**Hand-over note: visit to a specialist maker of linear axes**

The customer sells through dealers to machine builders. He wants four belt-driven linear modules, supplied without motors, 400 of each a year. Dealers order by stroke, so lengths change with every order. These are the sizes for the first set:

| | A | B | C | D |
|---|---|---|---|---|
| Stroke, at least, mm | 400 | 330 | 330 | 180 |
| Overall length, at most, mm | 680 | 780 | 670 | 420 |
| Height, at most, mm | 160 | 90 | 70 | 55 |
| Speed, m/s | 3 | 5 | 4 | 2 |
| Thrust, N | 97 | 894 | 350 | 180 |
| Payload, kg | 8 | 60 | 25 | 8 |
| Centred load, up or down, N | 880 | 3,520 | 900 | 90 |
| Motor pilot, mm | 37 | 47 | 37 | 28 |
| Flange threads, on a square of | M5, 32 | M6, 42 | M5, 32 | M4, 25 |
| Keyed shaft, mm | 10 | 14 | 10 | 6 |

- Users drive the modules by a keyed shaft or a plug-in jaw coupling, at 3,000 rpm at most.
- On A, some machines run two heads on one beam, each moved on its own. A head may be 140 mm long at most. Its load bolts to the side opposite the motor, with four M8 on 74 x 40 mm. Frames bolt to the beam's ends with four M6 on 48 x 28 mm.
- Loads on B and C are held by M6 nuts, on D by M5. A, B and C are bolted down with M5 square nuts, D with M4.
- Positions repeat within 0.2 mm.
- The modules work indoors, in workshop dust. They must be lubricated in place. On C and D the dealer must be able to take up guide wear with hand tools.
- A dealer's rep carries one of each: 17 kg together.

The customer machines bar and extrusions in small lots. He won't take on casting dies or large moulds, and one fitter builds each module by hand.

## Design

**What the table asks of each drive**

Thrust over payload gives 12, 15, 14 and 22.5 m/s² for A to D, before the carriage's own mass. The payloads weigh far less than the centred loads, except on D, where 8 kg weighs 78 N of the 90 N allowed. So the guides of A, B and C are sized by the centred load, and the belts by thrust.

**A: the drive rides with the head**

A belt pulled from the beam's end would move two heads together. So A's belt stands still, and each head carries its own pulley. The belt runs along the top slot, under an idler, over the pulley and under a second idler. At each end it turns round a deflector into a lower channel, where a clamp holds it.

The idlers bend the belt backwards, for which 50 mm or more would be kind to it. With the same gaps and walls, 50 mm idlers need a box about 146 mm long, over the 140 mm limit. I take 32 mm and a 110 mm box on a 124 mm carrier, which bends the belt harder, at only 97 N of thrust. If the belt maker won't allow that, idlers up to 47 mm fit a box 140 mm long and about 15 mm taller, still within the height limit.

**B inside the beam, C and D outside**

B must carry 3,520 N both ways. A size 15 ball rail with two long runner blocks does this inside a 60 mm profile, and the belt closes the slot above it. A uses the same section with short blocks.

The same layout doesn't suit C. Rail seat, block and carrier already reach 50.5 mm, and B's finished stack is 79 mm against C's limit of 70 mm. A ball rail also can't be reset by hand. C and D therefore have two 6 mm hardened rods in the sides of 45 and 30 mm profiles, and four grooved rollers in a carriage that wraps round them. Each roller stands on an eccentric with 0.4 mm of throw. The price is width: C's carriage is 108 mm wide.

**Pulleys that fit the motor's pilot**

One through bore serves as motor pilot and bearing seat, so the bearings are 37, 47 and 28 mm outside. The pulley with its belt must turn inside that bore:

| | Teeth, pitch | Over the belt, mm | Travel a turn, mm | Input speed, rpm | Torque for thrust, N m |
|---|---|---|---|---|---|
| A, C | 20, 5 mm | 33.7 | 100 | 1,800 and 2,400 | 1.5 and 5.6 |
| B | 26, 5 mm | 43.2 | 130 | 2,310 | 18.5 |
| D | 25, 3 mm | 25.5 | 75 | 1,600 | 2.1 |

Torque is thrust times pitch radius; for B, 894 N x 20.7 mm. Drag comes on top. If B's slack run is only just taut, the driven pulley's two bearings share 894 N. The far pulley has both runs taut when the carriage is pulled toward it, so its bearings take 894 N each, about an eighth of the 7.3 kN dynamic rating of a 30 x 47 x 9 mm bearing.

Each pulley is one piece of C45 with its journals, keyway and coupling claws. A separate shaft would add a joint in the torque path.

**Holding belt ends without piercing them**

The belts are polyurethane with steel cords. Each end is pressed sideways into a toothed slit that holds eight teeth over the full width. In B that is 894 / 8 = 112 N a tooth, plus the share of the set tension. M3 set screws lock the ends in B, C and D. In C and D both ends sit in adjusters that slide in the carriage and are pushed by grub screws. In B one end is fixed in the neck and only the far end adjusts.

**Getting the load past the belt**

A's carrier has a solid neck, 25 x 18.6 mm, which rises through the 21 mm slot under the loop of the belt. A plate with two windows joins it to the box. The belt's teeth pass the bridge between the windows with about 1.3 mm to spare.

B's neck is a separate piece, 17 mm wide, between carrier and carriage. Four M4 screws hold its middle. Over the runner blocks the carriage bars any screw from above and the blocks bar it from below, so a headed pin there is drawn down by cone point screws from the carrier's sides. This keeps a hanging load from bending the carrier.

With a centred load each block of B carries 1,760 N, and (9.7 / 1.76)³ x 50 km gives 8,400 km. Allowing for tilt, I estimate 7,000 km upright and 6,000 km hanging, still to be tested.

**Pulley blocks held at foot and top**

Two long screws go through the foot of each block into the profile. The same screws at the top would cross the pulley bore. There, turned studs stand in the profile, and a cone point screw bears on each stud's slanted flank and pulls the block tight.

**What 400 a year allows**

- Profiles and carriages are extruded in 6063-T6, since lengths vary and the sections hold slots, channels and screw ports. The profile lips of C and D are rolled down over the rods. The opening closes to 5.3 mm, so a 6 mm rod can't come out.
- Blocks, box, carriers and belt grips are milled from 6061-T6 bar. Casting is ruled out, and the bores need machining anyway.
- Studs, eccentrics, sleeves and draw pins are turned from free-cutting steel.
- Only small pieces are moulded: wiper plates in glass-filled nylon, covers and plugs in TPE. Felts are die cut.
- Rails, runner blocks, rollers, bearings, belts, retaining rings, A's jaw coupling, idler pins, dowels, nipples and screws are bought.

**Dust, oil and cables**

The belt covers the slots of A and B, and a felt wipes B's belt. A plug in the side of A and B opens the way to a nipple that feeds both runner blocks. C and D have oiled felts on the rods, fed by nipples in the wiper plates. There are no cables; switches can go in the side slots.

**Order of building**

1. Fit the rail on its strip, or lay in the rods and roll the lips.
2. Build the slider and run it on from the end. On A, screw the plate to its neck.
3. Press the bearings on the pulleys and fit them with their retaining rings. On A, the claws go toward the motor for a jaw coupling, and toward the load for a keyed shaft.
4. On B, C and D, screw the studs into the profile. Thread the belt and grip its ends. Screw down A's box, or the pulley blocks, and press the blocks' covers in.
5. On A, fit deflectors and end plates. Tighten the belt.
6. Fit wiper plates from above, A's covers, its coupling if ordered, and the plugs.

Wiper plates lift off upwards, so the belt can be tightened again with the blocks in place.

**Check against the brief**

| Target | Verdict |
|---|---|
| Stroke | Met: 489, 432, 431, 232 mm, which leaves 44, 51, 50 and 26 mm at each end for the user's buffers |
| Length | Met: 653, 773, 657, 400 mm |
| Height | Met: 136.5 with the cover, 79, 61, 49 mm |
| A's head | Met: 124 mm |
| Two heads on A | Layout allows it; to be tested |
| Mass | Met: about 15.6 kg for the four |
| Input speed | Met: 2,400 rpm at most |
| Speed, thrust, payload, 0.2 mm repeat | To be tested. With full payload, B's thrust needs 5² / 14.9 = 1.7 m to reach 5 m/s and stop, and A and C also need more than their strokes; ask the customer which strokes his speeds are for |
| Centred load | A and B within the blocks' ratings (440 of 6,660 N and 1,760 of 9,700 N a block), their joints under a hanging load to be tested; C and D, at 225 and 22.5 N a roller along its axis, to be tested |
| Motor faces | Met. On B, C and D a solid pilot goes on the side without claws, with 15.2, 9.5 and 4.3 mm before the ring. A has only one motor side, and claws there end 0.5 mm inside the motor face, so only a hollow pilot fits. That does for a jaw coupling. For a keyed shaft with a solid pilot, A's pulley goes in the other way round, its claws toward the load, where the cover clears them by 0.5 mm. The pilot then has 30 - 20.5 = 9.5 mm before it meets the retaining ring |
| Load and mounting faces | Met: A's M8 on 74 x 40 and M6 on 48 x 28 mm; slots 13 and 10 mm wide for the loads' M6 and M5 nuts, 9.8 and 8 mm for M5 and M4 below |
| Workshop dust | To be tested; B, C and D each have a third cover, on the motor side of the block without a motor, where the pulley's claws would otherwise turn in an open bore |
| Lubrication in place | Met: a 15 mm hole in A and B, open nipples on C and D |
| Wear take-up on C and D | Met, but the load may have to come off, and only 23 mm on C and 19.5 mm on D are free under the carriage for an offset screwdriver |
| 400 a year, no large tools | Tools met: the largest moulding is 108 x 38 mm. The fitter's time per module must still be worked out |

Weak spots, all still open:

- There are no buffers. B's full payload at full speed, which the rated thrust reaches only on longer strokes, holds ½ x 60 x 5² = 750 J, so the user's controller must prevent an overrun. Controllers fail, but a buffer on B itself would have only (432 - 330) / 2 = 51 mm to stop in, and the payload's M6 screws would have to hold 750 / 0.051 = 15 kN or more sideways. So the instructions must demand buffers on the user's machine that catch the load itself at both ends, and on A also between two heads, sized for its energy plus the motor's push. They need stroke too: with 367 mm on B they would have (367 - 330) / 2 = 18.5 mm, and 750 / 0.0185 = 41 kN to hold. With 51 mm they still push with 750 / 0.051 + 894 = 15,600 N on average, which the user's load and frame must bear. The stroke of longer buffers, and of those between two heads, is added to the order. The customer has yet to say whether his users will fit them.
- A's small idlers will shorten belt life; the belt maker must say by how much.
- A's load face lies 30 mm off centre. The full 880 N hung there would add 26 N m, and the rating doesn't cover that; it must be checked against the blocks' moment rating before release. A bracket must also clear the cover, which stands 2 mm proud.
- Some webs are thin: 0.75 mm between D's foot screws and bearing bore, about 1.1 mm between C's and the ring groove, and 0.6 mm between A's flange threads and its ring groove. The first two must be worked out under screw load and belt pull. A's threads should go 7 mm deep like C's, not 10, to end short of the groove.

The model shows A as built for a jaw coupling, with the pulley's claws toward the motor.

design.py (build123d, millimetres) builds the pieces and their assembly, and ends with product, the parts list, where each made piece names the folder of its shop programs. Its other words: bodies: what moves as one, the first standing still; joins: how the copies of a body hold; joints: a tree, each at 0 in the pose drawn; stops: copies that meet at the end of a range; couples: gears, screws, belts and cables; order: each copy with the way it comes from, and how far; show: about six seconds of the product at work; stands: false if it is held, hung or bolted down; mounted: what a wall, door or bench holds; carries: the load of its use; yearly: how many are made in a year; spec: the ratings, loads, sizes and flows of such a product; tools: tool points with their payload. Part 1 of 2:

FILE: design.py
"""Four belt-driven linear modules without motors: A omega drive, B with an inner rail, C and D with outer rollers.

In a module x runs along the profile from its near end, y across it and z up from the floor.
"""
import math
from collections import namedtuple
from types import SimpleNamespace as Sizes

from build123d import *


# ---------------------------------------------------------------- standard parts
PITCH = {2.5: 0.45, 3: 0.5, 4: 0.7, 5: 0.8, 6: 1.0, 8: 1.25}
TAP_DRILL = {2.5: 2.05, 3: 2.5, 4: 3.3, 5: 4.2, 6: 5, 8: 6.8}
CLEARANCE = {2.5: 2.9, 3: 3.4, 4: 4.5, 5: 5.5, 6: 6.6}
COUNTERBORE = {2.5: 5, 3: 6, 4: 7.5, 5: 8.9, 6: 10.5}
CAP_HEAD = {2.5: (4.5, 2), 3: (5.5, 2.5), 4: (7, 3), 5: (8.5, 4), 6: (10, 5)}  # ISO 4762: head, key
BUTTON_HEAD = {4: (7.6, 2.2, 2.5), 5: (9.5, 2.75, 3)}  # ISO 7380: head, height, key
GRUB_KEY = {3: 1.5, 4: 2, 5: 2.5}  # ISO 4026
CONE_TIP = 0.25  # ISO 4027: the flat on the 90 degree point, over the thread's diameter
DRILL_POINT = 140
HEAD_SUNK = 0.3
LEAD_IN = 0.5
DRAFT = 1
SIDES = (-1, 1)

BEARING_6805 = Sizes(bore=25, d=37, width=7, inner=28.8)
BEARING_6906 = Sizes(bore=30, d=47, width=9, inner=35.4)
BEARING_6902 = Sizes(bore=15, d=28, width=7, inner=19.2)
BEARING_698 = Sizes(bore=8, d=19, width=6, inner=11.5)
RING_37 = Sizes(groove=39, width=1.6, thick=1.5, depth=3.6)  # DIN 472
RING_47 = Sizes(groove=49.5, width=1.85, thick=1.75, depth=4.4)  # DIN 472
RING_28 = Sizes(groove=29.4, width=1.3, thick=1.2, depth=2.9)  # DIN 472

# HTD belts: back is the band under the teeth, cord the height of the pitch line over the lands.
# depth, root_r and tip_r are those of the HTD pulley groove; socket is the hole that takes a tooth in an adjuster.
HTD_5M = Sizes(pitch=5, back=1.5, cord=0.57, tooth=2.06, tooth_r=1.49, depth=2.16, root_r=1.56, tip_r=0.48, socket=3.2)
HTD_3M = Sizes(pitch=3, back=1.2, cord=0.38, tooth=1.22, tooth_r=0.87, depth=1.28, root_r=0.91, tip_r=0.3, socket=1.9)
FLANK_ANGLE = 7

# ---------------------------------------------------------------- pulleys, covers, belt adjusters
SHOULDER = 0.5
JOURNAL_FIT = 0.01  # k5
CLAW_RELIEF = 0.4
PULLEY_20 = Sizes(name="Pulley 20", belt=HTD_5M, teeth=20, half=12, bearing=BEARING_6805, ring=RING_37,
                  claw_root=20, claw_tip=29.5, arm=7.5, bore=10, key=3, key_to=6.4, pilot_holes=32, pilot_thread=5)  # keyway DIN 6885
PULLEY_26 = Sizes(name="Pulley 26", belt=HTD_5M, teeth=26, half=14, bearing=BEARING_6906, ring=RING_47,
                  claw_root=27, claw_tip=39, arm=10.5, bore=14, key=5, key_to=9.3, pilot_holes=42, pilot_thread=6)
PULLEY_25 = Sizes(name="Pulley 25", belt=HTD_3M, teeth=25, half=8.5, bearing=BEARING_6902, ring=RING_28,
                  claw_root=15.5, claw_tip=20.5, arm=4.6, bore=6, key=2, key_to=4, pilot_holes=25, pilot_thread=4)
for p in (PULLEY_20, PULLEY_26, PULLEY_25):
    p.pitch_r = p.teeth * p.belt.pitch / (2 * math.pi)
    p.tip_r = p.pitch_r - p.belt.cord
    p.root_r = p.tip_r - p.belt.depth
    p.back_r = p.tip_r + p.belt.back
    p.seat_end = p.half + p.bearing.width
    p.shoulder_d = p.bearing.inner - 0.4
    p.claw_d = p.bearing.bore - CLAW_RELIEF

COVER_FACE, COVER_EDGE, COVER_RING, COVER_WALL, BARB, PLASTIC_FIT = 2, 1, 3, 1.5, 0.3, 0.08
COVER_37 = Sizes(name="Cover 37", bore=BEARING_6805.d, d=40)
COVER_47 = Sizes(name="Cover 47", bore=BEARING_6906.d, d=52)
COVER_28 = Sizes(name="Cover 28", bore=BEARING_6902.d, d=31)
# The service plug has a pear-shaped head, sunk to the floor of the side groove. lug: its width, and its tip from the middle
SERVICE = Sizes(d=18, lug=(6, 11), z=46.5, seat=3, head=1.5, play=0.1, way=15, depth=13)

# A belt's end is pressed sideways into a toothed slit, which holds it over its whole width. In B, C and D two set screws lock it there.
# Heights count from the belt's back. layers: (width, up to), from the bottom. wing: length, span, thickness.
# An adjuster slides into its carriage on the two wings, and a grub screw follows each wing in its open port.
GRIPPED, SLIT_PLAY, NOSE, TAIL_ROOM, ADJUSTER_PLAY, TAKE_UP = 8, 0.1, 0.5, 0.5, 0.3, 4
ADJUSTER_B = Sizes(belt=HTD_5M, heel=5, bottom=-7.5, layers=[(18.6, -4.9), (25, -HTD_5M.back), (18.6, 8.2)],
                   wing=(33, 27.4, 2), roof=0.15, thread=5, length=12, y=12.2)
ADJUSTER_C = Sizes(belt=HTD_5M, heel=5, bottom=-7.8, layers=[(20, 7.5)], wing=(40, 29.6, 2), roof=0.3, thread=5, length=12, y=13.3)
ADJUSTER_D = Sizes(belt=HTD_3M, heel=4, bottom=-5, layers=[(15, -HTD_3M.back), (12, 5.4)], wing=(24, 20.8, 1.4), roof=0.3, thread=4, length=10, y=9.2)
CLAMP = Sizes(belt=HTD_5M, heel=4, bottom=-5.1, layers=[(28, 4.15)], wing=None, belt_z=14.2)  # it lies teeth up in the lower channel of A
BELT_LOCK = Sizes(thread=3, screw=5, pitches=5)  # pitches: between the two screws
for a in (ADJUSTER_B, ADJUSTER_C, ADJUSTER_D, CLAMP):
    a.width, a.top = a.layers[-1]
    a.jaw_width = max(width for width, _ in a.layers)
    a.tail = GRIPPED * a.belt.pitch / 2
    a.mouth, a.rear = a.tail + NOSE, a.tail + TAIL_ROOM + a.heel

# ---------------------------------------------------------------- profiles: right half of the outline, and the voids
# The nut slots take DIN 562 square nuts, which go in edge first anywhere along the slot and cannot turn in it.
ROD_D, ROD_FIT, ROD_SHORT = 6, 0.04, 0.5
ROD_LIP = Sizes(outer=4.3, rolled=1.4, open=(6.2, 1.8), bed=4.8)  # rolled: how far past the rod's middle; open: gap and height as extruded
GROOVE = Sizes(slot=10.5, y=13, z=(52.8, 58.5))  # the belt's groove in the 60 mm profile


def rod_bed(face, y, z):
    """The recess in the side from which the two lips of a guide rod rise."""
    return [(face, z - ROD_LIP.bed - face + y), (y, z - ROD_LIP.bed), (y, z + ROD_LIP.bed), (face, z + ROD_LIP.bed + face - y)]


ROD_45, ROD_30 = (21.5, 34.5), (14, 20)
PROFILE_60 = Sizes(size=60, corner=1.5, port=24, thread=6, tapped=19, rod=None,
                   half=[(0, 8.5), (4.9, 8.5), (4.9, 2.4), (2.8, 2.4), (2.8, 0), (30, 0),  # bottom slot for M5 nuts
                         (30, 11), (27.5, 11), (27.5, 10.5), (22, 10.5), (19.5, 13), (19.5, 17), (23, 20.5), (27.5, 20.5), (27.5, 17), (30, 17),
                         (30, 43.5), (28.5, 43.5), (28.5, 49.5), (30, 49.5), (30, 60),
                         (GROOVE.slot, 60), (GROOVE.slot, GROOVE.z[1]), (GROOVE.y, GROOVE.z[1]), (GROOVE.y, GROOVE.z[0]), (GROOVE.slot, GROOVE.z[0]),
                         (GROOVE.slot, 51.3), (14.6, 51.3), (14.6, 56), (19, 56), (19, 51.5), (21.5, 49), (25.5, 49), (25.5, 36), (17, 27.5),
                         (7.7, 27.5), (7.7, 26.5), (1.8, 26.5), (1.8, 24.6), (3.3, 24.6), (3.3, 21), (0, 21)],  # rail seat and slot
                   middle=[(0, 10), (7.5, 10), (8, 9.5), (14.5, 9.5), (14.5, 20.5), (6.5, 20.5), (5.5, 19.5), (0, 19.5)],  # lower belt channel
                   voids=[[(16.5, 19), (21, 23), (27, 23), (27, 32), (25.5, 32), (16.5, 23)], [(7.5, 3), (18.5, 3), (18.5, 8), (7.5, 8)]])
PROFILE_45 = Sizes(size=45, corner=1.5, port=17.5, thread=5, tapped=14, rod=ROD_45,
                   half=[(0, 8), (4.9, 8), (4.9, 1.8), (2.6, 1.8), (2.6, 0), (22.5, 0),  # three slots for M5 nuts
                         (22.5, 10.7), (20.7, 10.7), (20.7, 9), (14.5, 9), (14.5, 18.8), (20.7, 18.8), (20.7, 15.9), (22.5, 15.9),
                         *rod_bed(22.5, *ROD_45), (22.5, 45), (10.5, 45), (10.5, 35.5), (0, 35.5)],
                   middle=[(0, 9.5), (11.5, 9.5), (12.7, 10.7), (12.7, 20.6), (19.5, 20.6), (19.5, 26), (12, 33.5), (0, 33.5)],
                   voids=[[(6.8, 2.2), (13, 2.2), (13, 7), (6.8, 7)]])
PROFILE_30 = Sizes(size=30, corner=1, port=11, thread=4, tapped=12, rod=ROD_30,
                   half=[(0, 5.6), (3.4, 5.6), (3.4, 1.4), (1.7, 1.4), (1.7, 0), (15, 0),  # three slots for M3 nuts
                         (15, 8.7), (13.6, 8.7), (13.6, 7), (9.4, 7), (9.4, 13.8), (13.6, 13.8), (13.6, 12.1), (15, 12.1),
                         *rod_bed(15, *ROD_30), (15, 30), (8, 30), (8, 27.6), (0, 27.6)],
                   middle=[(0, 6.9), (8.1, 6.9), (8.1, 22.5), (6, 26), (0, 26)], voids=[])

# ball rail SRS15 and its runner blocks
RAIL = Sizes(length=610, width=15, height=9.5, z=26.5, pitch=40, holes=15, seat=5, groove_z=6.5, groove_r=1.2, screw=10)
STRIP = Sizes(width=6, thick=3, top=24.6)
RUNNER_SHORT = Sizes(name="Runner block short", kind="M", length=43, body=25.7, holes=20, grams=47, rating=6.66)  # rating: dynamic, kN
RUNNER_LONG = Sizes(name="Runner block long", kind="N", length=60.8, body=43.5, holes=25, grams=95, rating=9.7)
RUNNER = Sizes(width=32, top=16, bottom=2.7, holes=25, thread=3, tapped=3.5, play=0.03, port_z=13, port_depth=4, duct=1.2, seal=(2, 1), seal_seat=0.75)
# Under a carrier the blocks lie against one shoulder, and butt on a boss whose two ducts feed their lubrication ports.
CARRIER = Sizes(width=37, z=RAIL.z + RUNNER.top, thick=8, counterbore=3, screw=8, boss=5.9, shoulder=2.5, relief=6, oil_z=44, duct=2, fork=1)
GREASE_NIPPLE = Sizes(d=5, shank=4, head=6.5, height=2)
NECK_PLAY = 0.1  # a neck in its groove

# ---------------------------------------------------------------- module A
# Its belt fills the slot of the profile, and so is its cover too.
A = Sizes(name="A", at=(0, 0), angle=0, length=653, end=20, carriage_x=281, profile=PROFILE_60, profile_z=0,
          pulley=PULLEY_20, belt_width=20, service=224, service_side=1, runner=RUNNER_SHORT, runner_x=39, carrier=124,
          payload=8, thrust=97, normal_load=880)
END_PLATE = Sizes(holes=(48, 28), hole_thread=6, hole_depth=10, screw=30, pocket=(21, 13.3, 59), pocket_r=2, floor=3.5,
                  push=(12, 12), push_thread=4, push_screw=30, lock=(16, 35.5), lock_thread=4, lock_screw=25, lock_tip=3.5)  # pocket and grub screws
DEFLECTOR = Sizes(thick=12, width=20.8, r=10, hole=4.1)
BOX = Sizes(length=110, width=60, height=65, z=69.5, axis_below_top=25, screws_x=(26, 48), screws_y=25, thread=5, screw=65, counterbore=6,
            idler_room=(12.5, 51.5, 14.5, 24), belt_room=(20, 11.5, 36), room_r=5, top_seat=4.5, hatch=(24, 17), hatch_r=4, pilot_depth=10)
LOAD_HOLES = Sizes(pattern=(74, 40), thread=8, depth=11)  # the load or a bracket is bolted to the side opposite the motor
PLATE = Sizes(thick=7.5, window=(12.5, 51.5, 12), window_r=3, groove=4)
A.neck = Sizes(length=25, width=18.6, screws=(7.5, 5.5), thread=4, screw=10)  # it rises under the loop of the belt, between the idlers
# The idlers dip into the slot, whose lips guide the belt. fit: k5 of the sleeve. bite: how far the taut belt's back gives under them
IDLER = Sizes(d=32, width=A.belt_width, web=16, collar=10.5, fit=0.007, pin=6, pin_play=0.1, end_play=0.15, bite=0.15)
COUPLING = Sizes(d=25, gap=1, hub=11, bore=8, step=23.5, slit=0.6, screw=4.5)  # jaw coupling size 12

# ---------------------------------------------------------------- module B
B = Sizes(name="B", at=(61, -231), angle=6.3, length=773, end=66, carriage_x=391, profile=PROFILE_60, profile_z=0,
          pulley=PULLEY_26, belt_width=25, service=277, service_side=-1, runner=RUNNER_LONG, runner_x=48, carrier=166,
          adjuster=ADJUSTER_B, adjuster_x=78, adjusted_ends=[1], cover=COVER_47, claws=1, payload=60, thrust=894, normal_load=3520)
B.block = Sizes(width=80, height=73, chamfer=3, axis=(30, 36.5), pilot_depth=11, slot=(8, 11.5), screw=75, grub=(5, 62, 12),
                small=(4, 7, [(62, 46), (62, 15)]), cross_slots=[])
B.carriage = Sizes(length=200, width=60, z=(61, 79), corner=1.5, slot_y=20.5, slot=(8, 3.5, 13, 9), channel=None, flute=(67, 74, 1),
                   wiper=4.5, wiper_screw=(4, 10, 8, 73.5), felt=(20, 23, 62.5, 66))  # slots for M6 nuts; felt: tongue, head, foot and top of the head
# The neck stands in a groove of the carrier and carries the carriage. Its near end holds the fixed end of the belt; the adjuster lies behind its far end.
# Places along x count from the middle of the carriage. clamped: the metal under a screw's head. dowel_slot: length and width in the carriage
B.neck = Sizes(belt=HTD_5M, width=17, far_end=48, groove=1.5, screws=(12, 5.6), thread=4, screw=12, clamped=5.5, wing=None, lock_y=4,
               top_screws=(6, 32.5), top_thread=5, top_screw=10, top_clamped=3, dowel=(5, 12), dowel_x=23.5, dowel_slot=(7, 5.06))
# Screws hold the neck's middle. Over each runner block, where no screw can be reached, a pin is pressed into the neck, and two cone screws in the
# carrier draw it down, so that a hanging load doesn't tilt the block. seat: the metal under its head. cone: the screws' axis under the neck
DRAW_PIN = Sizes(x=42.5, head=(8.6, 2.5), d=7, fit=0.02, seat=3, collar=1.2, neck=4.4, foot=6.8, length=6, cone=3.5, grub=(4, 8))
B.stud = Sizes(d=10, neck=6.8, collar=1.4, length=7.5, shank=14, key=3)

# ---------------------------------------------------------------- modules C and D
C = Sizes(name="C", at=(175, -410), angle=10.2, length=657, end=46, carriage_x=243, profile=PROFILE_45, profile_z=0,
          pulley=PULLEY_20, belt_width=20, service=None, adjuster=ADJUSTER_C, adjuster_x=28, adjusted_ends=SIDES, cover=COVER_37, claws=-1,
          payload=25, thrust=350, normal_load=900)
C.block = Sizes(width=60, height=49, chamfer=1, axis=(20.5, 28), pilot_depth=7, slot=(6, 9), screw=50, grub=(4, 42.5, 8),
                small=(3, 4, [(42.5, 34), (42.5, 11.5)]), cross_slots=[])
C.stud = Sizes(d=8.5, neck=5.7, collar=1.2, length=6, shank=12, key=2.5)
C.carriage = Sizes(length=118, width=108, z=(23, 61), corner=2, slot=(8, 2.5, 13, 7), inner=(24, 46.5), chamber=49, flange=28, channel=None,
                   lines=(36, 48), wiper=8, wiper_screw=(5, 16, 19.5, 52.5), roller_x=46,
                   nipple_y=39, felt=(44, 16), cores=[(46, 52, 25, 59), (26.5, 44, 44.5, 52), (0, 13, 47.6, 59)], relief=(27, 48, 58.6))  # slots for M6 nuts
C.roller = Sizes(name="LFR50/8-6", bore=8, d=24, width=11, to_rod=14, inner=14, grams=20)
C.bolt = Sizes(head=12, pilot=6, pilot_length=5.5, thread=4, screw=12, seat=4.5, washer=(4.3, 7, 0.5), slot=(2, 2))

D = Sizes(name="D", at=(339, -559), angle=16.3, length=400, end=36, carriage_x=174, profile=PROFILE_30, profile_z=6.5,
          pulley=PULLEY_25, belt_width=15, service=None, adjuster=ADJUSTER_D, adjuster_x=19, adjusted_ends=SIDES, cover=COVER_28, claws=1,
          payload=8, thrust=180, normal_load=90)
D.block = Sizes(width=42, height=44, chamfer=1, axis=(16.5, 27.5), pilot_depth=5, slot=(4, 7.5), screw=40, grub=(3, 33.2, 6),
                small=None, cross_slots=[9.5, 26.5])
D.stud = Sizes(d=7, neck=4.8, collar=1, length=4.6, shank=10, key=2)
STUD_PLAY, STUD_EDGE, TIP_ROOM = 0.3, 0.3, 0.3
CROSS_SLOT = (5, 2, 8, 5.5)  # for M4 square nuts: mouth, lip, width, depth
D.carriage = Sizes(length=82, width=72, z=(19.5, 49), corner=1.5, slot=(6.5, 2, 10, 5.5), inner=(16, 37.5), chamber=33.6, flange=22, channel=(17, 41),
                   lines=(30, 40), wiper=7, wiper_screw=(4, 12, 14, 43), roller_x=31.5,
                   nipple_y=25, felt=(33.5, 11.5), cores=[(18.5, 34.2, 34, 41.7), (31.8, 34.2, 41, 47.2), (0, 8.5, 42.8, 47.2)], relief=(17.8, 43.2, 46.9))  # slots for M5 nuts
D.roller = Sizes(name="LFR50/5-6", bore=5, d=17, width=8, to_rod=10.5, inner=10, grams=9)
D.bolt = Sizes(head=8, pilot=4, pilot_length=5.5, thread=2.5, screw=10, seat=3.5, washer=(2.7, 4.8, 0.45), slot=(1.5, 1.2))
THROW, SHIM, BOLT_PLAY, BOLT_SHORT, BOLT_EDGE = 0.4, 1, 0.02, 0.2, 0.3
ROLLER_SET, ROLLER_PLAY, GROOVE_R = 0.04, 0.015, 3.1  # the eccentrics are turned in until all play is taken up
WIPER_WALL, WIPER_EDGE, WIPER_GAP, LINE, FELT_BITE = 2, 0.8, 0.6, 0.3, 0.2
NIPPLE = Sizes(d=3, shank=WIPER_WALL, head=4.5, height=1.2)

# ---------------------------------------------------------------- sizes that follow from these
for m in (A, B, C, D):
    m.span = m.length - 2 * m.end
    m.middle_z = m.profile_z + m.profile.size / 2
    m.place = Location((*m.at, 0), (0, 0, m.angle))
for m in (B, C, D):
    m.belt_z, m.grips = m.block.axis[1] + m.pulley.back_r, []
    m.reach = m.carriage.length / 2 + m.carriage.wiper
    m.port_z = m.belt_z + m.adjuster.top - m.adjuster.wing[2] / 2
    m.channel_z = m.belt_z + m.adjuster.top + m.adjuster.roof
for m in (C, D):
    m.rod_y, m.rod_z = m.profile.rod[0], m.profile_z + m.profile.rod[1]
    m.carriage.slot_y = m.rod_y + m.roller.to_rod
    m.roller_z = m.rod_z - m.roller.width / 2
    m.roof_z = m.roller_z + m.roller.width + SHIM
for m in (A, B):
    m.boss = m.runner_x - m.runner.length / 2
    m.neck.holes = [(i * m.neck.screws[0], side * m.neck.screws[1]) for i in SIDES for side in SIDES]
A.belt_z, A.reach = B.belt_z, A.carrier / 2
A.neck.top = BOX.z - PLATE.thick + PLATE.groove - CARRIER.z
B.neck.floor = CARRIER.thick - B.neck.groove
B.neck.bottom, B.neck.top = CARRIER.z + B.neck.floor - B.belt_z, B.channel_z - B.belt_z
B.neck.layers, B.neck.jaw_width, B.neck.tail, B.neck.mouth = [(B.neck.width, B.neck.top)], B.belt_width, ADJUSTER_B.tail, ADJUSTER_B.mouth
B.neck.top_holes = [i * x for i in SIDES for x in B.neck.top_screws]
BOX.axis_z = BOX.z + BOX.height - BOX.axis_below_top
IDLER.seat = BEARING_698.d - 0.01  # M7: the outer rings turn
IDLER.shoulder = IDLER.width / 2 - BEARING_698.width
IDLER.track = IDLER.d / 2 - IDLER.bite
IDLER.x, IDLER.z = A.pulley.back_r + IDLER.track, A.belt_z + IDLER.track
DEFLECTOR.z = (CLAMP.belt_z + HTD_5M.back + HTD_5M.tooth, A.belt_z - HTD_5M.back - HTD_5M.tooth)

# ---------------------------------------------------------------- holes
# kind: drill, flat (counterbore), tap or ream. depth is that of the full diameter, drilled that of the drill under a thread or seat.
Drilling = namedtuple("Drilling", "kind at into d depth drilled")
X, Y, Z = Vector(1, 0, 0), Vector(0, 1, 0), Vector(0, 0, 1)
BASE = (Align.CENTER, Align.CENTER, Align.MIN)
HANG = (Align.CENTER, Align.CENTER, Align.MAX)


def hole(kind, at, into, d, depth, through=False):
    if kind == "tap":
        depth += 2.2 * PITCH[d] * through
        return Drilling(kind, Vector(at), into, d, depth, depth + 1.6 * PITCH[d] + 0.1)
    depth += 0.5 * through
    return Drilling(kind, Vector(at), into, d, depth, depth + 0.7 * (kind == "ream"))


def core_d(h):
    """The drill that goes first."""
    return {"tap": TAP_DRILL.get(h.d), "ream": h.d - 0.2}.get(h.kind, h.d)


def drill(holes):
    """Cuts the holes from the part being built."""
    tools = []
    for h in holes:
        r, core = h.d / 2, core_d(h) / 2
        point = 0 if h.kind == "flat" else core / math.tan(math.radians(DRILL_POINT / 2))
        if core < r:
            outline = [(0, 0), (r, 0), (r, h.depth), (core, h.depth), (core, h.drilled), (0, h.drilled + point)]
        else:
            outline = [(0, 0), (r, 0), (r, h.depth), (0, h.depth + point)]
        section = Face(Wire.make_polygon([(u, 0, v) for u, v in outline]))
        tools.append(Plane(h.at, z_dir=h.into).location * Solid.revolve(section, 360, Axis.Z))
    add(tools, mode=Mode.SUBTRACT)


def both_halves(half):
    return half + [(-u, v) for u, v in reversed(half) if u]


def outline_face(points):
    """A flat face through the points, whichever way round they run."""
    area = sum(a[0] * b[1] - a[1] * b[0] for a, b in zip(points, points[1:] + points[:1]))
    face = Face(Wire.make_polygon([(u, v, 0) for u, v in (points if area > 0 else points[::-1])]))
    return face.clean()


def turned(outline):
    """The half section (radius, z) of a round piece."""
    return Plane.XZ * outline_face(outline)


def tee(centre, top, slot):
    """A slot for nuts, open toward the top."""
    mouth, lip, width, depth = slot
    return [(centre + u, top + v) for u, v in both_halves([(0, -depth), (width / 2, -depth), (width / 2, -lip), (mouth / 2, -lip), (mouth / 2, 1), (0, 1)])]


# ---------------------------------------------------------------- profiles, rods, rail strip
def rod_seat(rolled):
    """The two lips of a guide rod and the room between them, open toward +x: as rolled down on the rod, or standing as extruded."""
    gap, height = ROD_LIP.open
    with BuildSketch() as lips:
        Rectangle(ROD_LIP.rolled if rolled else height, 2 * ROD_LIP.outer, align=(Align.MIN, Align.CENTER))
        if rolled:
            Circle(ROD_LIP.outer, mode=Mode.INTERSECT)
    with BuildSketch() as room:
        if rolled:
            Circle((ROD_D - ROD_FIT) / 2)
        else:
            with Locations((gap - ROD_D / 2, 0)):
                SlotOverall(2 * gap, gap)
    return lips.sketch, room.sketch


def profile_section(s, rolled=True):
    """The extruded section, with its screw ports at the core size of their thread."""
    lips, room = rod_seat(rolled)
    with BuildSketch() as section:
        add(outline_face(both_halves(s.half)))
        fillet([v for v in section.vertices() if abs(v.X) == s.size / 2 and v.Y in (0, s.size)], s.corner)
        add(outline_face(both_halves(s.middle)), mode=Mode.SUBTRACT)
        for void in s.voids:
            for side in SIDES:
                add(outline_face([(side * u, v) for u, v in void]), mode=Mode.SUBTRACT)
        with Locations((0, s.size / 2)), GridLocations(2 * s.port, 2 * s.port, 2, 2):
            Circle(TAP_DRILL[s.thread] / 2, mode=Mode.SUBTRACT)
        if s.rod:
            with Locations((0, s.rod[1])), PolarLocations(s.rod[0], 2):
                add(lips)
                add(room, mode=Mode.SUBTRACT)
    return section.sketch


def ports(m, z0):
    s = m.profile
    return [(side * s.port, z0 + s.size / 2 + level * s.port) for level in SIDES for side in SIDES]


def port_threads(m):
    s = m.profile
    return [hole("tap", (x, y, z), way, s.thread, s.tapped) for x, way in ((0, X), (m.span, -X)) for y, z in ports(m, 0)]


def service_holes(m):
    if not m.service:
        return []
    mouth, into = (m.service, m.service_side * m.profile.size / 2, SERVICE.z), -m.service_side * Y
    return [hole("flat", mouth, into, SERVICE.d, SERVICE.seat), hole("flat", mouth, into, SERVICE.way, SERVICE.depth)]


def pear(play):
    """The head of the service plug, or its seat; the lug points to -x."""
    width, tip = SERVICE.lug
    with BuildSketch() as outline:
        Circle(SERVICE.d / 2 - play)
        with Locations((-tip / 2, 0)):
            SlotOverall(tip - 2 * play, width - 2 * play)
    return outline.sketch


def profile(m, rolled=True):
    section, seat, holes = Plane.YZ * profile_section(m.profile, rolled), pear(0), service_holes(m)
    with BuildPart() as part:
        extrude(section, m.span, dir=X)
        if holes:
            extrude(Plane(holes[0].at, x_dir=X, z_dir=holes[0].into) * seat, SERVICE.seat, dir=holes[0].into, mode=Mode.SUBTRACT)
        drill(port_threads(m) + holes[1:])
    return part.part


def make_profile_a():
    return profile(A)


def make_profile_b():
    return profile(B)


def make_profile_c():
    return profile(C)


def make_profile_d():
    return profile(D)


def guide_rod(m):
    with BuildPart() as part:
        with BuildSketch(Plane.YZ):
            Circle(ROD_D / 2)
        extrude(amount=m.span - 2 * ROD_SHORT)
    return part.part


def make_guide_rod_c():
    return guide_rod(C)


def make_guide_rod_d():
    return guide_rod(D)


RAIL_HOLES = [(k - (RAIL.holes - 1) / 2) * RAIL.pitch for k in range(RAIL.holes)]
STRIP_HOLES = [hole("tap", (x, 0, 0), -Z, RUNNER.thread, STRIP.thick, True) for x in RAIL_HOLES]


def make_rail_strip():
    with BuildPart() as part:
        Box(RAIL.length, STRIP.width, STRIP.thick, align=HANG)
        drill(STRIP_HOLES)
    return part.part


# ---------------------------------------------------------------- pulleys
def toothed_section(p):
    """The HTD teeth: each groove is a round root, two short flanks and two rounded tips."""
    b, lean, half_pitch = p.belt, math.radians(FLANK_ANGLE), 180 / p.teeth
    centre, along, across = Vector(p.root_r + b.root_r, 0), Vector(math.cos(lean), math.sin(lean)), Vector(-math.sin(lean), math.cos(lean))
    start = centre + across * (b.root_r + b.tip_r)
    flank = math.sqrt((p.tip_r - b.tip_r) ** 2 - start.dot(across) ** 2) - start.dot(along)
    corner = start + along * flank
    side = [centre + across * b.root_r, corner - across * b.tip_r, corner + (corner.normalized() - across).normalized() * b.tip_r, corner.normalized() * p.tip_r]
    other = [Vector(v.X, -v.Y) for v in side]
    tooth = [Edge.make_three_point_arc(other[0], (p.root_r, 0), side[0]),
             *(e for v in (side, other) for e in (Edge.make_line(*v[:2]), Edge.make_three_point_arc(*v[1:]))),
             Edge.make_three_point_arc(side[3], (p.tip_r * X).rotate(Axis.Z, half_pitch), other[3].rotate(Axis.Z, 2 * half_pitch))]
    return Face(Wire([e.rotate(Axis.Z, 2 * k * half_pitch) for k in range(p.teeth) for e in tooth]))


def claw_outline(p):
    """What the arms of the spider leave of one quarter, about +y."""
    apex, far = p.arm / math.sqrt(2), p.claw_d
    return [(0, apex), (far, apex + far), (-far, apex + far)]


def pulley_outline(p, over):
    """The turned blank, with the radius over between its shoulders."""
    journal, teeth_end, c = (p.bearing.bore + JOURNAL_FIT) / 2, p.half - SHOULDER, LEAD_IN
    return [(journal - c, -p.seat_end), (journal, c - p.seat_end), (journal, -p.half), (p.shoulder_d / 2, -p.half), (p.shoulder_d / 2, -teeth_end),
            (over, -teeth_end), (over, teeth_end), (p.shoulder_d / 2, teeth_end), (p.shoulder_d / 2, p.half), (journal, p.half),
            (journal, p.seat_end - c), (p.claw_d / 2, p.seat_end), (p.claw_d / 2, p.claw_tip - c), (p.claw_d / 2 - c, p.claw_tip)]


def pulley(p):
    with BuildPart() as part:
        extrude(toothed_section(p), p.claw_tip + 1, both=True)
        revolve(turned([(p.bore / 2, -p.seat_end), *pulley_outline(p, p.tip_r + LEAD_IN), (p.bore / 2, p.claw_tip)]), Axis.Z, mode=Mode.INTERSECT)
        with BuildSketch(Plane.XY.offset(p.claw_root)):
            Circle(p.claw_d / 2 + 1)
            with PolarLocations(0, 2):
                add(outline_face(claw_outline(p)), mode=Mode.SUBTRACT)
        extrude(amount=p.claw_tip, mode=Mode.SUBTRACT)
        Box(p.key_to, p.key, 2 * p.claw_tip, align=(Align.MIN, Align.CENTER, Align.CENTER), mode=Mode.SUBTRACT)
    return part.part


def make_pulley_20():
    return pulley(PULLEY_20)


def make_pulley_26():
    return pulley(PULLEY_26)


def make_pulley_25():
    return pulley(PULLEY_25)


def pulley_bore(p, x, z, width):
    """The through bore of a pulley, with lead-ins and the grooves of both retaining rings."""
    r, groove, face = p.bearing.d / 2, p.ring.groove / 2, width / 2
    half = [(r, p.seat_end), (groove, p.seat_end), (groove, p.seat_end + p.ring.width), (r, p.seat_end + p.ring.width),
            (r, face - LEAD_IN), (r + LEAD_IN, face), (0, face)]
    section = turned(half + [(u, -v) for u, v in reversed(half)])
    add(Plane((x, 0, z), z_dir=Y).location * Solid.revolve(section, 360, Axis.Z), mode=Mode.SUBTRACT)


def pilot_holes(p, x, z, width, depth):
    """The motor flange: four threads round the pilot, on both sides."""
    step = p.pilot_holes / 2
    return [hole("tap", (x + i * step, side * width / 2, z + k * step), -side * Y, p.pilot_thread, depth) for side in SIDES for i in SIDES for k in SIDES]


# ---------------------------------------------------------------- pulley blocks
def block_outline(m):
    b = m.block
    return [(0, 0), (m.end, 0), (m.end, b.height - b.chamfer), (m.end - b.chamfer, b.height), (b.chamfer, b.height), (0, b.height - b.chamfer)]


def belt_slots(m):
    """Height of the middle of both belt slots, and their depth from the inner face."""
    b, p = m.block, m.pulley
    outer = p.back_r + 0.8
    depth = m.end - b.axis[0] - math.sqrt((p.bearing.d / 2) ** 2 - outer ** 2) + 0.5
    return [b.axis[1] + level * (outer - b.slot[0] / 2) for level in SIDES], depth


def block_holes(m):
    b, d = m.block, m.profile.thread
    grub, grub_x, _ = b.grub
    holes = pilot_holes(m.pulley, *b.axis, b.width, b.pilot_depth)
    for y, z in ports(m, m.profile_z)[:2]:
        holes += [hole("flat", (0, y, z), X, COUNTERBORE[d], d + HEAD_SUNK), hole("drill", (0, y, z), X, CLEARANCE[d], m.end, True)]
    for side, (y, z) in zip(SIDES, ports(m, m.profile_z)[2:]):
        holes += [hole("flat", (m.end, y, z), -X, m.stud.d + 2 * STUD_PLAY, m.stud.length + STUD_EDGE / 2),
                  hole("tap", (grub_x, side * b.width / 2, z), -side * Y, grub, b.width / 2 - abs(y) - d / 2)]
    if b.small:
        holes += [hole("tap", (x, side * b.width / 2, z), -side * Y, *b.small[:2]) for side in SIDES for x, z in b.small[2]]
    return holes


def pulley_block(m):
    b = m.block
    levels, depth = belt_slots(m)
    with BuildPart() as part:
        with BuildSketch(Plane.XZ):
            add(outline_face(block_outline(m)))
            for x in b.cross_slots:
                add(outline_face([(u, -v) for u, v in tee(x, 0, CROSS_SLOT)]), mode=Mode.SUBTRACT)
        extrude(amount=b.width / 2, both=True)
        pulley_bore(m.pulley, *b.axis, b.width)
        with BuildSketch(Plane.YZ.offset(m.end)):
            with Locations(*[(0, z) for z in levels]):
                SlotCenterToCenter(2 * b.slot[1], b.slot[0])
        extrude(amount=-depth, mode=Mode.SUBTRACT)
        drill(block_holes(m))
    return part.part


def make_pulley_block_b():
    return pulley_block(B)


def make_pulley_block_c():
    return pulley_block(C)


def make_pulley_block_d():
    return pulley_block(D)


def stud_outline(m):
    """From the tip of the thread to the head; the collar stands on z = 0. The cone of a set screw bears on the slanted
    flank under the head, and so draws the top of the pulley block onto the profile."""
    s, d, c = m.stud, m.profile.thread, STUD_EDGE
    grub, grub_x, _ = m.block.grub
    core, relief = d / 2 - 0.7 * PITCH[d], 2 * PITCH[d]
    flank = m.end - grub_x + CONE_TIP * grub / 2 - TIP_ROOM
    return [(core, -s.shank), (d / 2, d / 2 - core - s.shank), (d / 2, -relief), (core, -relief), (core, 0), (s.d / 2, 0), (s.d / 2, s.collar), (s.neck / 2, s.collar),
            (s.neck / 2, flank), (s.d / 2, flank + (s.d - s.neck) / 2), (s.d / 2, s.length - c), (s.d / 2 - c, s.length)]


def stud_pilot(s):
    return hole("drill", (0, 0, s.length), -Z, s.key, s.key + LEAD_IN)


def draw_stud(m):
    s = m.stud
    with BuildPart() as part:
        revolve(turned([(0, -s.shank), *stud_outline(m), (0, s.length)]), Axis.Z)
        drill([stud_pilot(s)])
        socket(s.key, s.length, s.key)
    return part.part


def make_draw_stud_b():
    return draw_stud(B)


def make_draw_stud_c():
    return draw_stud(C)


def make_draw_stud_d():
    return draw_stud(D)


def draw_pin_outline():
    """From the foot to the head; the underside of B's neck is z = 0. The cones of two set screws bear on the flank over the foot."""
    p, c = DRAW_PIN, STUD_EDGE
    shank, flank = (p.d + p.fit) / 2, TIP_ROOM - p.cone - CONE_TIP * p.grub[0] / 2
    return [(p.foot / 2 - c, -p.length), (p.foot / 2, c - p.length), (p.foot / 2, flank - (p.foot - p.neck) / 2), (p.neck / 2, flank), (p.neck / 2, -p.collar),
            (shank - c, -p.collar), (shank, c - p.collar), (shank, p.seat), (p.head[0] / 2, p.seat), (p.head[0] / 2, p.seat + p.head[1])]


def make_draw_pin():
    outline = draw_pin_outline()
    with BuildPart() as part:
        revolve(turned([(0, outline[0][1]), *outline, (0, outline[-1][1])]), Axis.Z)
    return part.part


# ---------------------------------------------------------------- covers and plug
def barb(r, tip):
    """The ramp and rib that hold a soft cover in its bore."""
    return [(r - BARB / 2, tip), (r + BARB, tip + 1), (r + BARB, tip + 1.4), (r, tip + 1.4 + BARB)]


def cover(c):
    ring = (c.bore + PLASTIC_FIT) / 2
    with BuildPart() as part:
        revolve(turned([(0, 0), (ring - COVER_WALL, 0), (ring - COVER_WALL, -COVER_RING), *barb(ring, -COVER_RING), (ring, 0),
                        (c.d / 2, 0), (c.d / 2, COVER_FACE - COVER_EDGE), (c.d / 2 - COVER_EDGE, COVER_FACE), (0, COVER_FACE)]), Axis.Z)
    return part.part


def make_cover_37():
    return cover(COVER_37)


def make_cover_47():
    return cover(COVER_47)


def make_cover_28():
    return cover(COVER_28)


def make_service_plug():
    """A screwdriver laid in the side groove of the profile lifts it by its lug."""
    head, ring = pear(SERVICE.play), (SERVICE.way + PLASTIC_FIT) / 2
    with BuildPart() as part:
        extrude(head, SERVICE.head, dir=Z)
        revolve(turned([(ring - COVER_WALL, 0), (ring - COVER_WALL, -COVER_RING), *barb(ring, -COVER_RING), (ring, 0)]), Axis.Z)
    return part.part


# ---------------------------------------------------------------- belt adjusters and clamps
def adjuster_bars(a):
    """Layers, wings and the wide jaw of the neck, each as width, x0, z0, x1, z1. The mouth looks toward +x, and the middle of the gripped teeth is x = 0."""
    floors = [a.bottom] + [z for _, z in a.layers]
    bars = [(width, -a.rear, low, a.mouth, high) for low, (width, high) in zip(floors, a.layers)]
    if a.wing:
        length, span, thick = a.wing
        bars.append((span, -a.rear, a.top - thick, length - a.rear, a.top))
    if a is B.neck:
        bars.append((a.jaw_width, -a.tail - TAIL_ROOM, ADJUSTER_B.layers[0][1], a.mouth, -a.belt.back))
    return bars


def tooth_sockets(a):
    b, half = a.belt, a.jaw_width / 2
    z = b.socket / 2 - b.back - b.depth
    return [hole("drill", ((k + 0.5) * b.pitch - a.tail, half, z), -Y, b.socket, 2 * half, True) for k in range(GRIPPED)]


def lock_places(a):
    """The carriage covers the top of B's neck, so its set screws come from below, side by side past the end of the carrier, and bear on a tooth."""
    x = BELT_LOCK.pitches * a.belt.pitch / 2
    return [(x, i * a.lock_y) if a is B.neck else (i * x, 0) for i in SIDES]


def adjuster_holes(a):
    """The threads of the set screws, and in the neck of B the holes toward carrier and carriage."""
    if a is CLAMP:
        return []
    if a is not B.neck:
        return [hole("tap", (x, y, a.top), -Z, BELT_LOCK.thread, a.top + 1.6 * PITCH[BELT_LOCK.thread]) for x, y in lock_places(a)]
    holes = [hole("tap", (x, y, a.bottom), Z, BELT_LOCK.thread, -a.bottom - a.belt.back - a.belt.tooth + LEAD_IN, True) for x, y in lock_places(a)]
    holes += [hole("tap", (x - B.grip_x, y, a.bottom), Z, a.thread, a.screw - a.clamped + 1.6 * PITCH[a.thread]) for x, y in a.holes]
    holes += [hole("ream", (i * a.dowel_x - B.grip_x, 0, a.top), -Z, a.dowel[0], a.dowel[1] / 2 + 1) for i in SIDES]
    for x in a.top_holes:
        holes += [hole("flat", (x - B.grip_x, 0, a.bottom), Z, COUNTERBORE[a.top_thread], a.top - a.bottom - a.top_clamped),
                  hole("drill", (x - B.grip_x, 0, a.top), -Z, CLEARANCE[a.top_thread], a.top_clamped, True)]
    for i in SIDES:
        holes += [hole("flat", (i * DRAW_PIN.x - B.grip_x, 0, a.top), -Z, COUNTERBORE[a.top_thread], a.top - a.bottom - DRAW_PIN.seat),
                  hole("ream", (i * DRAW_PIN.x - B.grip_x, 0, a.bottom), Z, DRAW_PIN.d, DRAW_PIN.seat, True)]
    return holes


def belt_adjuster(a):
    with BuildPart() as part:
        for width, x0, z0, x1, z1 in adjuster_bars(a):
            with Locations((x0, 0, z0)):
                Box(x1 - x0, width, z1 - z0, align=(Align.MIN, Align.CENTER, Align.MIN))
        drill(tooth_sockets(a) + adjuster_holes(a))
        with Locations((-a.tail - TAIL_ROOM, 0, -a.belt.back)):
            Box(a.mouth + a.rear, 2 * a.width, a.belt.back + SLIT_PLAY, align=(Align.MIN, Align.CENTER, Align.MIN), mode=Mode.SUBTRACT)
    return part.part


def make_belt_adjuster_b():
    return belt_adjuster(ADJUSTER_B)


def make_belt_adjuster_c():
    return belt_adjuster(ADJUSTER_C)


def make_belt_adjuster_d():
    return belt_adjuster(ADJUSTER_D)


def make_neck_b():
    return belt_adjuster(B.neck)


def make_belt_clamp():
    """The tension screws of A push on its smooth jaw, under the belt."""
    return belt_adjuster(CLAMP)


# ---------------------------------------------------------------- module A: ends
def end_plate_holes():
    e, d, size = END_PLATE, A.profile.thread, A.profile.size
    holes = []
    for y, z in ports(A, 0):
        holes += [hole("flat", (0, y, z), X, COUNTERBORE[d], d + HEAD_SUNK), hole("drill", (A.end, y, z), -X, CLEARANCE[d], A.end, True)]
    for side in SIDES:
        holes += [hole("tap", (0, side * e.holes[0] / 2, A.middle_z + level * e.holes[1] / 2), X, e.hole_thread, e.hole_depth) for level in SIDES]
        holes += [hole("tap", (0, side * e.push[0], e.push[1]), X, e.push_thread, A.end, True),
                  hole("tap", (e.lock[0], side * size / 2, e.lock[1]), -side * Y, e.lock_thread, (size - e.pocket[0]) / 2, True)]
    return holes


def make_end_plate():
    e, size = END_PLATE, A.profile.size
    width, low, high = e.pocket
    with BuildPart() as part:
        with BuildSketch(Plane.YZ):
            with Locations((0, size / 2)):
                RectangleRounded(size, size, A.profile.corner)
        extrude(amount=A.end)
        with BuildSketch(Plane.YZ.offset(e.floor)):
            with Locations((0, (low + high) / 2)):
                RectangleRounded(width, high - low, e.pocket_r)
        extrude(amount=A.end, mode=Mode.SUBTRACT)
        drill(end_plate_holes())
    return part.part


# two grub screws are tightened on the floors of these seats
DEFLECTOR_HOLES = [hole("flat", (END_PLATE.lock[0] - A.end, side * DEFLECTOR.width / 2, END_PLATE.lock[1]), -side * Y, DEFLECTOR.hole,
                        DEFLECTOR.width / 2 - END_PLATE.lock_tip) for side in SIDES]


def make_deflector():
    """The belt of A stands still, so it only lies on the deflector, and slides over it when it is tightened."""
    low, high = DEFLECTOR.z
    with BuildPart() as part:
        with BuildSketch(Plane.XZ) as side:
            with Locations((0, low)):
                Rectangle(DEFLECTOR.thick, high - low, align=(Align.MAX, Align.MIN))
            fillet(side.vertices().group_by(Axis.X)[0], DEFLECTOR.r)
        extrude(amount=DEFLECTOR.width / 2, both=True)
        drill(DEFLECTOR_HOLES)
    return part.part


# ---------------------------------------------------------------- module A: drive box and slider
BOX_SCREWS = [(i * x, side * BOX.screws_y) for i in SIDES for x in BOX.screws_x for side in SIDES]


def box_holes():
    top = BOX.height
    holes = pilot_holes(A.pulley, 0, BOX.axis_z - BOX.z, BOX.width, BOX.pilot_depth)
    length, height = LOAD_HOLES.pattern
    holes += [hole("tap", (i * length / 2, BOX.width / 2, (top + k * height) / 2), -Y, LOAD_HOLES.thread, LOAD_HOLES.depth) for i in SIDES for k in SIDES]
    for x, y in BOX_SCREWS:
        holes += [hole("flat", (x, y, top), -Z, COUNTERBORE[BOX.thread], BOX.counterbore),
                  hole("drill", (x, y, top), -Z, CLEARANCE[BOX.thread], top / 2, True), hole("drill", (x, y, 0), Z, CLEARANCE[BOX.thread], top / 2, True)]
    return holes + [hole("ream", (i * IDLER.x, -BOX.width / 2, IDLER.z - BOX.z), Y, IDLER.pin, BOX.width, True) for i in SIDES]


def make_drive_box():
    near, far, half, high = BOX.idler_room
    with BuildPart() as part:
        Box(BOX.length, BOX.width, BOX.height, align=BASE)
        pulley_bore(A.pulley, 0, BOX.axis_z - BOX.z, BOX.width)
        with BuildSketch():
            with GridLocations(near + far, 0, 2, 1):
                RectangleRounded(far - near, 2 * half, BOX.room_r)
        extrude(amount=high, mode=Mode.SUBTRACT)
        with BuildSketch():
            RectangleRounded(2 * BOX.belt_room[0], 2 * BOX.belt_room[1], BOX.room_r)
        extrude(amount=BOX.belt_room[2], mode=Mode.SUBTRACT)
        with BuildSketch(Plane.XY.offset(BOX.height)):
            Circle(COVER_37.bore / 2)
        extrude(amount=-BOX.top_seat, mode=Mode.SUBTRACT)
        with BuildSketch(Plane.XY.offset(BOX.height)):  # the belt is led over the pulley through this hatch
            RectangleRounded(*BOX.hatch, BOX.hatch_r)
        extrude(amount=-BOX.axis_below_top / 2, mode=Mode.SUBTRACT)
        drill(box_holes())
    return part.part


def plate_holes():
    return ([hole("tap", (u, v, 0), -Z, BOX.thread, PLATE.thick, True) for u, v in BOX_SCREWS]
            + [hole("drill", (u, v, 0), -Z, CLEARANCE[A.neck.thread], PLATE.thick - PLATE.groove, True) for u, v in A.neck.holes])


def make_box_plate():
    """Its top is z = 0. The neck of the carrier fits the groove under the bridge between the two windows."""
    near, far, half = PLATE.window
    with BuildPart() as part:
        Box(BOX.length, BOX.width, PLATE.thick, align=HANG)
        with BuildSketch():
            with GridLocations(near + far, 0, 2, 1):
                RectangleRounded(far - near, 2 * half, PLATE.window_r)
        extrude(amount=-PLATE.thick, mode=Mode.SUBTRACT)
        with Locations((0, 0, -PLATE.thick)):
            Box(near + far, A.neck.width + NECK_PLAY, PLATE.groove, align=BASE, mode=Mode.SUBTRACT)
        drill(plate_holes())
    return part.part


def make_idler():
    r, half, seat, c = IDLER.d / 2, IDLER.width / 2, IDLER.seat / 2, LEAD_IN
    end = [(IDLER.web / 2, IDLER.shoulder), (seat, IDLER.shoulder), (seat, half - c), (seat + c, half), (r - c, half), (r, half - c)]
    with BuildPart() as part:
        revolve(turned(end + [(u, -z) for u, z in reversed(end)]), Axis.Z)
    return part.part


def sleeve_outline():
    """From one end to the other. The inner rings are pressed up to the collar, and the ends stand between the walls of the box."""
    half, journal, c = BOX.idler_room[2] - IDLER.end_play / 2, (BEARING_698.bore + IDLER.fit) / 2, BOLT_EDGE
    end = [(IDLER.collar / 2, IDLER.shoulder), (journal, IDLER.shoulder), (journal, half - c), (journal - c, half)]
    return [(r, -z) for r, z in reversed(end)] + end


def make_idler_sleeve():
    outline, bore = sleeve_outline(), (IDLER.pin + IDLER.pin_play) / 2
    with BuildPart() as part:
        revolve(turned([(bore, outline[0][1]), *outline, (bore, outline[-1][1])]), Axis.Z)
    return part.part


# ---------------------------------------------------------------- carriers of A and B, carriages
def runner_screws(m):
    return [(i * m.runner_x + k * m.runner.holes / 2, side * RUNNER.holes / 2) for i in SIDES for k in SIDES for side in SIDES]


def oil_ways(m):
    """From the nipple behind the service plug to the middle, and from the top of that bore down to the port in the end of each runner block."""
    middle, side = Vector(0, 0, CARRIER.oil_z - CARRIER.z), m.service_side
    fork = middle + CARRIER.fork * Z
    holes = [hole("drill", middle + side * CARRIER.width / 2 * Y, -side * Y, GREASE_NIPPLE.d, CARRIER.width / 2 + 1)]
    for i in SIDES:
        way = fork - Vector(i * m.boss, 0, RUNNER.port_z - RUNNER.top)
        holes.append(hole("drill", fork - way - way.normalized() * LEAD_IN, way.normalized(), CARRIER.duct, way.length - LEAD_IN))
    return holes


def cone_threads(m):
    """From both sides of B's carrier to the draw pins of its neck."""
    if m is A:
        return []
    p, half = DRAW_PIN, CARRIER.width / 2
    return [hole("tap", (i * p.x, side * half, m.neck.floor - p.cone), -side * Y, p.grub[0], half - p.neck / 2) for i in SIDES for side in SIDES]


def carrier_holes(m):
    n, d, top = m.neck, RUNNER.thread, CARRIER.thick
    holes = oil_ways(m)
    for x, y in runner_screws(m):
        holes += [hole("flat", (x, y, top), -Z, COUNTERBORE[d], CARRIER.counterbore), hole("drill", (x, y, 0), Z, CLEARANCE[d], top - CARRIER.counterbore, True)]
    if m is A:
        depth = n.screw - PLATE.thick + PLATE.groove + 1.6 * PITCH[n.thread]
        return holes + [hole("tap", (x, y, n.top), -Z, n.thread, depth) for x, y in n.holes]
    for x, y in n.holes:
        holes += [hole("flat", (x, y, -CARRIER.boss), Z, COUNTERBORE[n.thread], CARRIER.boss + n.floor - n.clamped),
                  hole("drill", (x, y, n.floor), -Z, CLEARANCE[n.thread], n.clamped, True)]
    return holes + [hole("drill", (i * DRAW_PIN.x, 0, n.floor), -Z, DRAW_PIN.d + 2 * STUD_PLAY, n.floor, True) for i in SIDES] + cone_threads(m)


def carrier(m):
    """The runner blocks lie under z = 0."""
    shoulder = m.carrier / 2 - m.boss - CARRIER.relief
    with BuildPart() as part:
        Box(m.carrier, CARRIER.width, CARRIER.thick, align=BASE)
        if m is A:
            Box(m.neck.length, m.neck.width, m.neck.top, align=BASE)
        else:
            with Locations((0, 0, m.neck.floor)):
                Box(m.carrier, m.neck.width + NECK_PLAY, m.neck.groove, align=BASE, mode=Mode.SUBTRACT)
        Box(2 * m.boss, CARRIER.width, CARRIER.boss, align=HANG)
        with Locations((0, (CARRIER.width + RUNNER.width) / 4, 0)), GridLocations(m.carrier - shoulder, 0, 2, 1):
            Box(shoulder, (CARRIER.width - RUNNER.width) / 2, CARRIER.shoulder, align=HANG)
        drill(carrier_holes(m))
    return part.part


def make_carrier_a():
    return carrier(A)


def make_carrier_b():
    return carrier(B)

def carriage_section(m):
    c, a = m.carriage, m.adjuster
    low, top = c.z
    with BuildSketch() as section:
        with Locations((0, (low + top) / 2)):
            RectangleRounded(c.width, top - low, c.corner)
        for side in SIDES:
            add(outline_face(tee(side * c.slot_y, top, c.slot)), mode=Mode.SUBTRACT)
        if c.channel:
            Rectangle(c.channel[0], c.channel[1], align=(Align.CENTER, Align.MIN), mode=Mode.SUBTRACT)
        # the channel of the adjusters is open at both ends
        Rectangle(a.width + 2 * ADJUSTER_PLAY, m.channel_z, align=(Align.CENTER, Align.MIN), mode=Mode.SUBTRACT)
        with Locations((0, m.channel_z)):
            Rectangle(2 * a.y, a.roof + a.wing[2] + ADJUSTER_PLAY, align=(Align.CENTER, Align.MAX), mode=Mode.SUBTRACT)
        with Locations((0, m.port_z)), GridLocations(2 * a.y, 0, 2, 1):
            Circle(TAP_DRILL[a.thread] / 2, mode=Mode.SUBTRACT)
        if m is B:
            with Locations(*[(side * c.width / 2, (c.flute[0] + c.flute[1]) / 2) for side in SIDES]):
                Rectangle(2 * c.flute[2], c.flute[1] - c.flute[0], mode=Mode.SUBTRACT)
        else:
            Rectangle(2 * c.inner[0], c.inner[1], align=(Align.CENTER, Align.MIN), mode=Mode.SUBTRACT)
            with Locations((0, c.flange)):  # roller chambers
                Rectangle(2 * c.chamber, m.roof_z - c.flange, align=(Align.CENTER, Align.MIN), mode=Mode.SUBTRACT)
            with Locations(*[(side * c.width / 2, z) for side in SIDES for z in c.lines]):
                RegularPolygon(LINE, 4, mode=Mode.SUBTRACT)
    return section.sketch


def roller_places(m):
    return [(i * m.carriage.roller_x, side * m.carriage.slot_y) for i in SIDES for side in SIDES]


def wing_end(m):
    """Where a tension screw bears on its wing, from the middle of the carriage."""
    return m.grip_x - m.adjuster.rear + m.adjuster.wing[0]


def carriage_holes(m):
    c, a = m.carriage, m.adjuster
    d, length, y, z = c.wiper_screw
    holes = [hole("tap", (i * c.length / 2, side * y, z), -i * X, d, length - c.wiper + BUTTON_HEAD[d][1] + 2) for i in SIDES for side in SIDES]
    depth = round(c.length / 2 - wing_end(m) + TAKE_UP + 2 * PITCH[a.thread])
    holes += [hole("tap", (i * c.length / 2, side * a.y, m.port_z), -i * X, a.thread, depth) for i in m.adjusted_ends for side in SIDES]
    if m is B:
        n = m.neck
        depth = n.top_screw - n.top_clamped + 1.6 * PITCH[n.top_thread]
        return (holes + [hole("tap", (x, 0, m.channel_z), Z, n.top_thread, depth) for x in n.top_holes]
                + [hole("ream", (-n.dowel_x, 0, m.channel_z), Z, n.dowel[0], n.dowel[1] / 2 + 1)])
    b, floor = m.bolt, c.z[1] - c.slot[3]
    for u, v in roller_places(m):
        holes += [hole("ream", (u, v, c.z[0]), Z, b.head, c.flange - c.z[0], True), hole("ream", (u, v, m.roof_z), Z, b.pilot, b.pilot_length + 0.3),
                  hole("flat", (u, v, floor), -Z, COUNTERBORE[b.thread], b.seat), hole("drill", (u, v, floor), -Z, CLEARANCE[b.thread], floor - m.roof_z - b.pilot_length)]
    return holes


def carriage(m):
    c = m.carriage
    section = Plane.YZ * carriage_section(m)
    with BuildPart() as part:
        extrude(section, c.length / 2, both=True)
        drill(carriage_holes(m))
        if m is B:  # one dowel takes the thrust, the other stands in a slot
            with BuildSketch(Plane.XY.offset(m.channel_z)):
                with Locations((m.neck.dowel_x, 0)):
                    SlotOverall(*m.neck.dowel_slot)
            extrude(amount=m.neck.dowel[1] / 2 + 1, mode=Mode.SUBTRACT)
    return part.part


def make_carriage_b():
    return carriage(B)


def make_carriage_c():
    return carriage(C)


def make_carriage_d():
    return carriage(D)


# ---------------------------------------------------------------- eccentric bolts, wiper plates, felts
def bolt_levels(m):
    """Foot of the head, top of the roller's journal and top of the pilot, from the face that the roller stands on."""
    journal = m.roller.width + SHIM - BOLT_SHORT
    return m.carriage.z[0] + HEAD_SUNK - m.roller_z, journal, journal + m.bolt.pilot_length


def bolt_thread(m):
    b, c = m.bolt, m.carriage
    top = bolt_levels(m)[2]
    tip = c.z[1] - c.slot[3] - b.seat + b.washer[2] - b.screw - m.roller_z
    return hole("tap", (0, 0, top), -Z, b.thread, top - tip + 1.6 * PITCH[b.thread])


def eccentric(m):
    b = m.bolt
    foot, journal, top = bolt_levels(m)
    head, pilot, c = (b.head - BOLT_PLAY) / 2, (b.pilot - BOLT_PLAY) / 2, BOLT_EDGE
    with BuildPart() as part:
        revolve(turned([(0, foot), (head - c, foot), (head, foot + c), (head, 0), (0, 0)]), Axis.Z)
        with Locations((THROW, 0, 0)):
            Cylinder((m.roller.bore - BOLT_PLAY) / 2, journal, align=BASE)
        revolve(turned([(0, journal), (pilot, journal), (pilot, top - c), (pilot - c, top), (0, top)]), Axis.Z)
        with Locations((0, 0, foot)):  # the slot points along the throw and marks it
            Box(2 * b.head, *b.slot, align=BASE, mode=Mode.SUBTRACT)
        drill([bolt_thread(m)])
    return part.part


def make_eccentric_c():
    return eccentric(C)


def make_eccentric_d():
    return eccentric(D)


def drafted(points, z, depth):
    """A prism on these corners that narrows by the draft from z over depth."""
    area = sum(a[0] * b[1] - a[1] * b[0] for a, b in zip(points, points[1:] + points[:1]))
    wide = [Vector(u, v, z) for u, v in (points if area > 0 else points[::-1])]
    inset, narrow = abs(depth) * math.tan(math.radians(DRAFT)), []
    for before, corner, after in zip(wide[-1:] + wide, wide, wide[1:] + wide[:1]):
        first, second = Z.cross(corner - before).normalized(), Z.cross(after - corner).normalized()
        narrow.append(corner + (first + second) * inset / (1 + first.dot(second)) + Z * depth)
    return Solid.make_loft([Wire.make_polygon(wide), Wire.make_polygon(narrow)], ruled=True).clean()


def belt_felt(play):
    """The outline of the felt that wipes B's belt; it hangs by its head in the back of the wiper plate."""
    tongue, head, low, high = B.carriage.felt
    foot = B.belt_z - FELT_BITE
    return both_halves([(0, foot), (tongue / 2 + play, foot), (tongue / 2 + play, low - play), (head / 2 + play, low - play), (head / 2 + play, high + play), (0, high + play)])


def wiper_cores(m):
    """The hollows in the back of a wiper plate; the first hold the felts."""
    c = m.carriage
    if m is B:
        return [drafted([(u, v) for u, v in belt_felt(0.1) if u], 0, c.wiper - WIPER_WALL)]
    felt = (m.profile.size / 2 - 1, c.felt[0], m.rod_z - c.felt[1] / 2, m.rod_z + c.felt[1] / 2)
    rooms = [(side * y0, side * y1, z0, z1) if y0 else (-y1, y1, z0, z1) for y0, y1, z0, z1 in [felt, *c.cores] for side in (SIDES if y0 else [1])]
    cores = [drafted([(y0, z0), (y1, z0), (y1, z1), (y0, z1)], 0, c.wiper - WIPER_WALL) for y0, y1, z0, z1 in rooms]
    (half, z0, z1), (d, _, y, z) = c.relief, c.wiper_screw
    relief = drafted([(-half, z0), (half, z0), (half, z1), (-half, z1)], 0, c.wiper - 2 * WIPER_WALL)
    bosses = [Solid.make_cone(BUTTON_HEAD[d][0] / 2, BUTTON_HEAD[d][0] / 2 + c.wiper * math.tan(math.radians(DRAFT)), c.wiper, Plane((side * y, z, 0))) for side in SIDES]
    return cores + relief.cut(*bosses).solids()
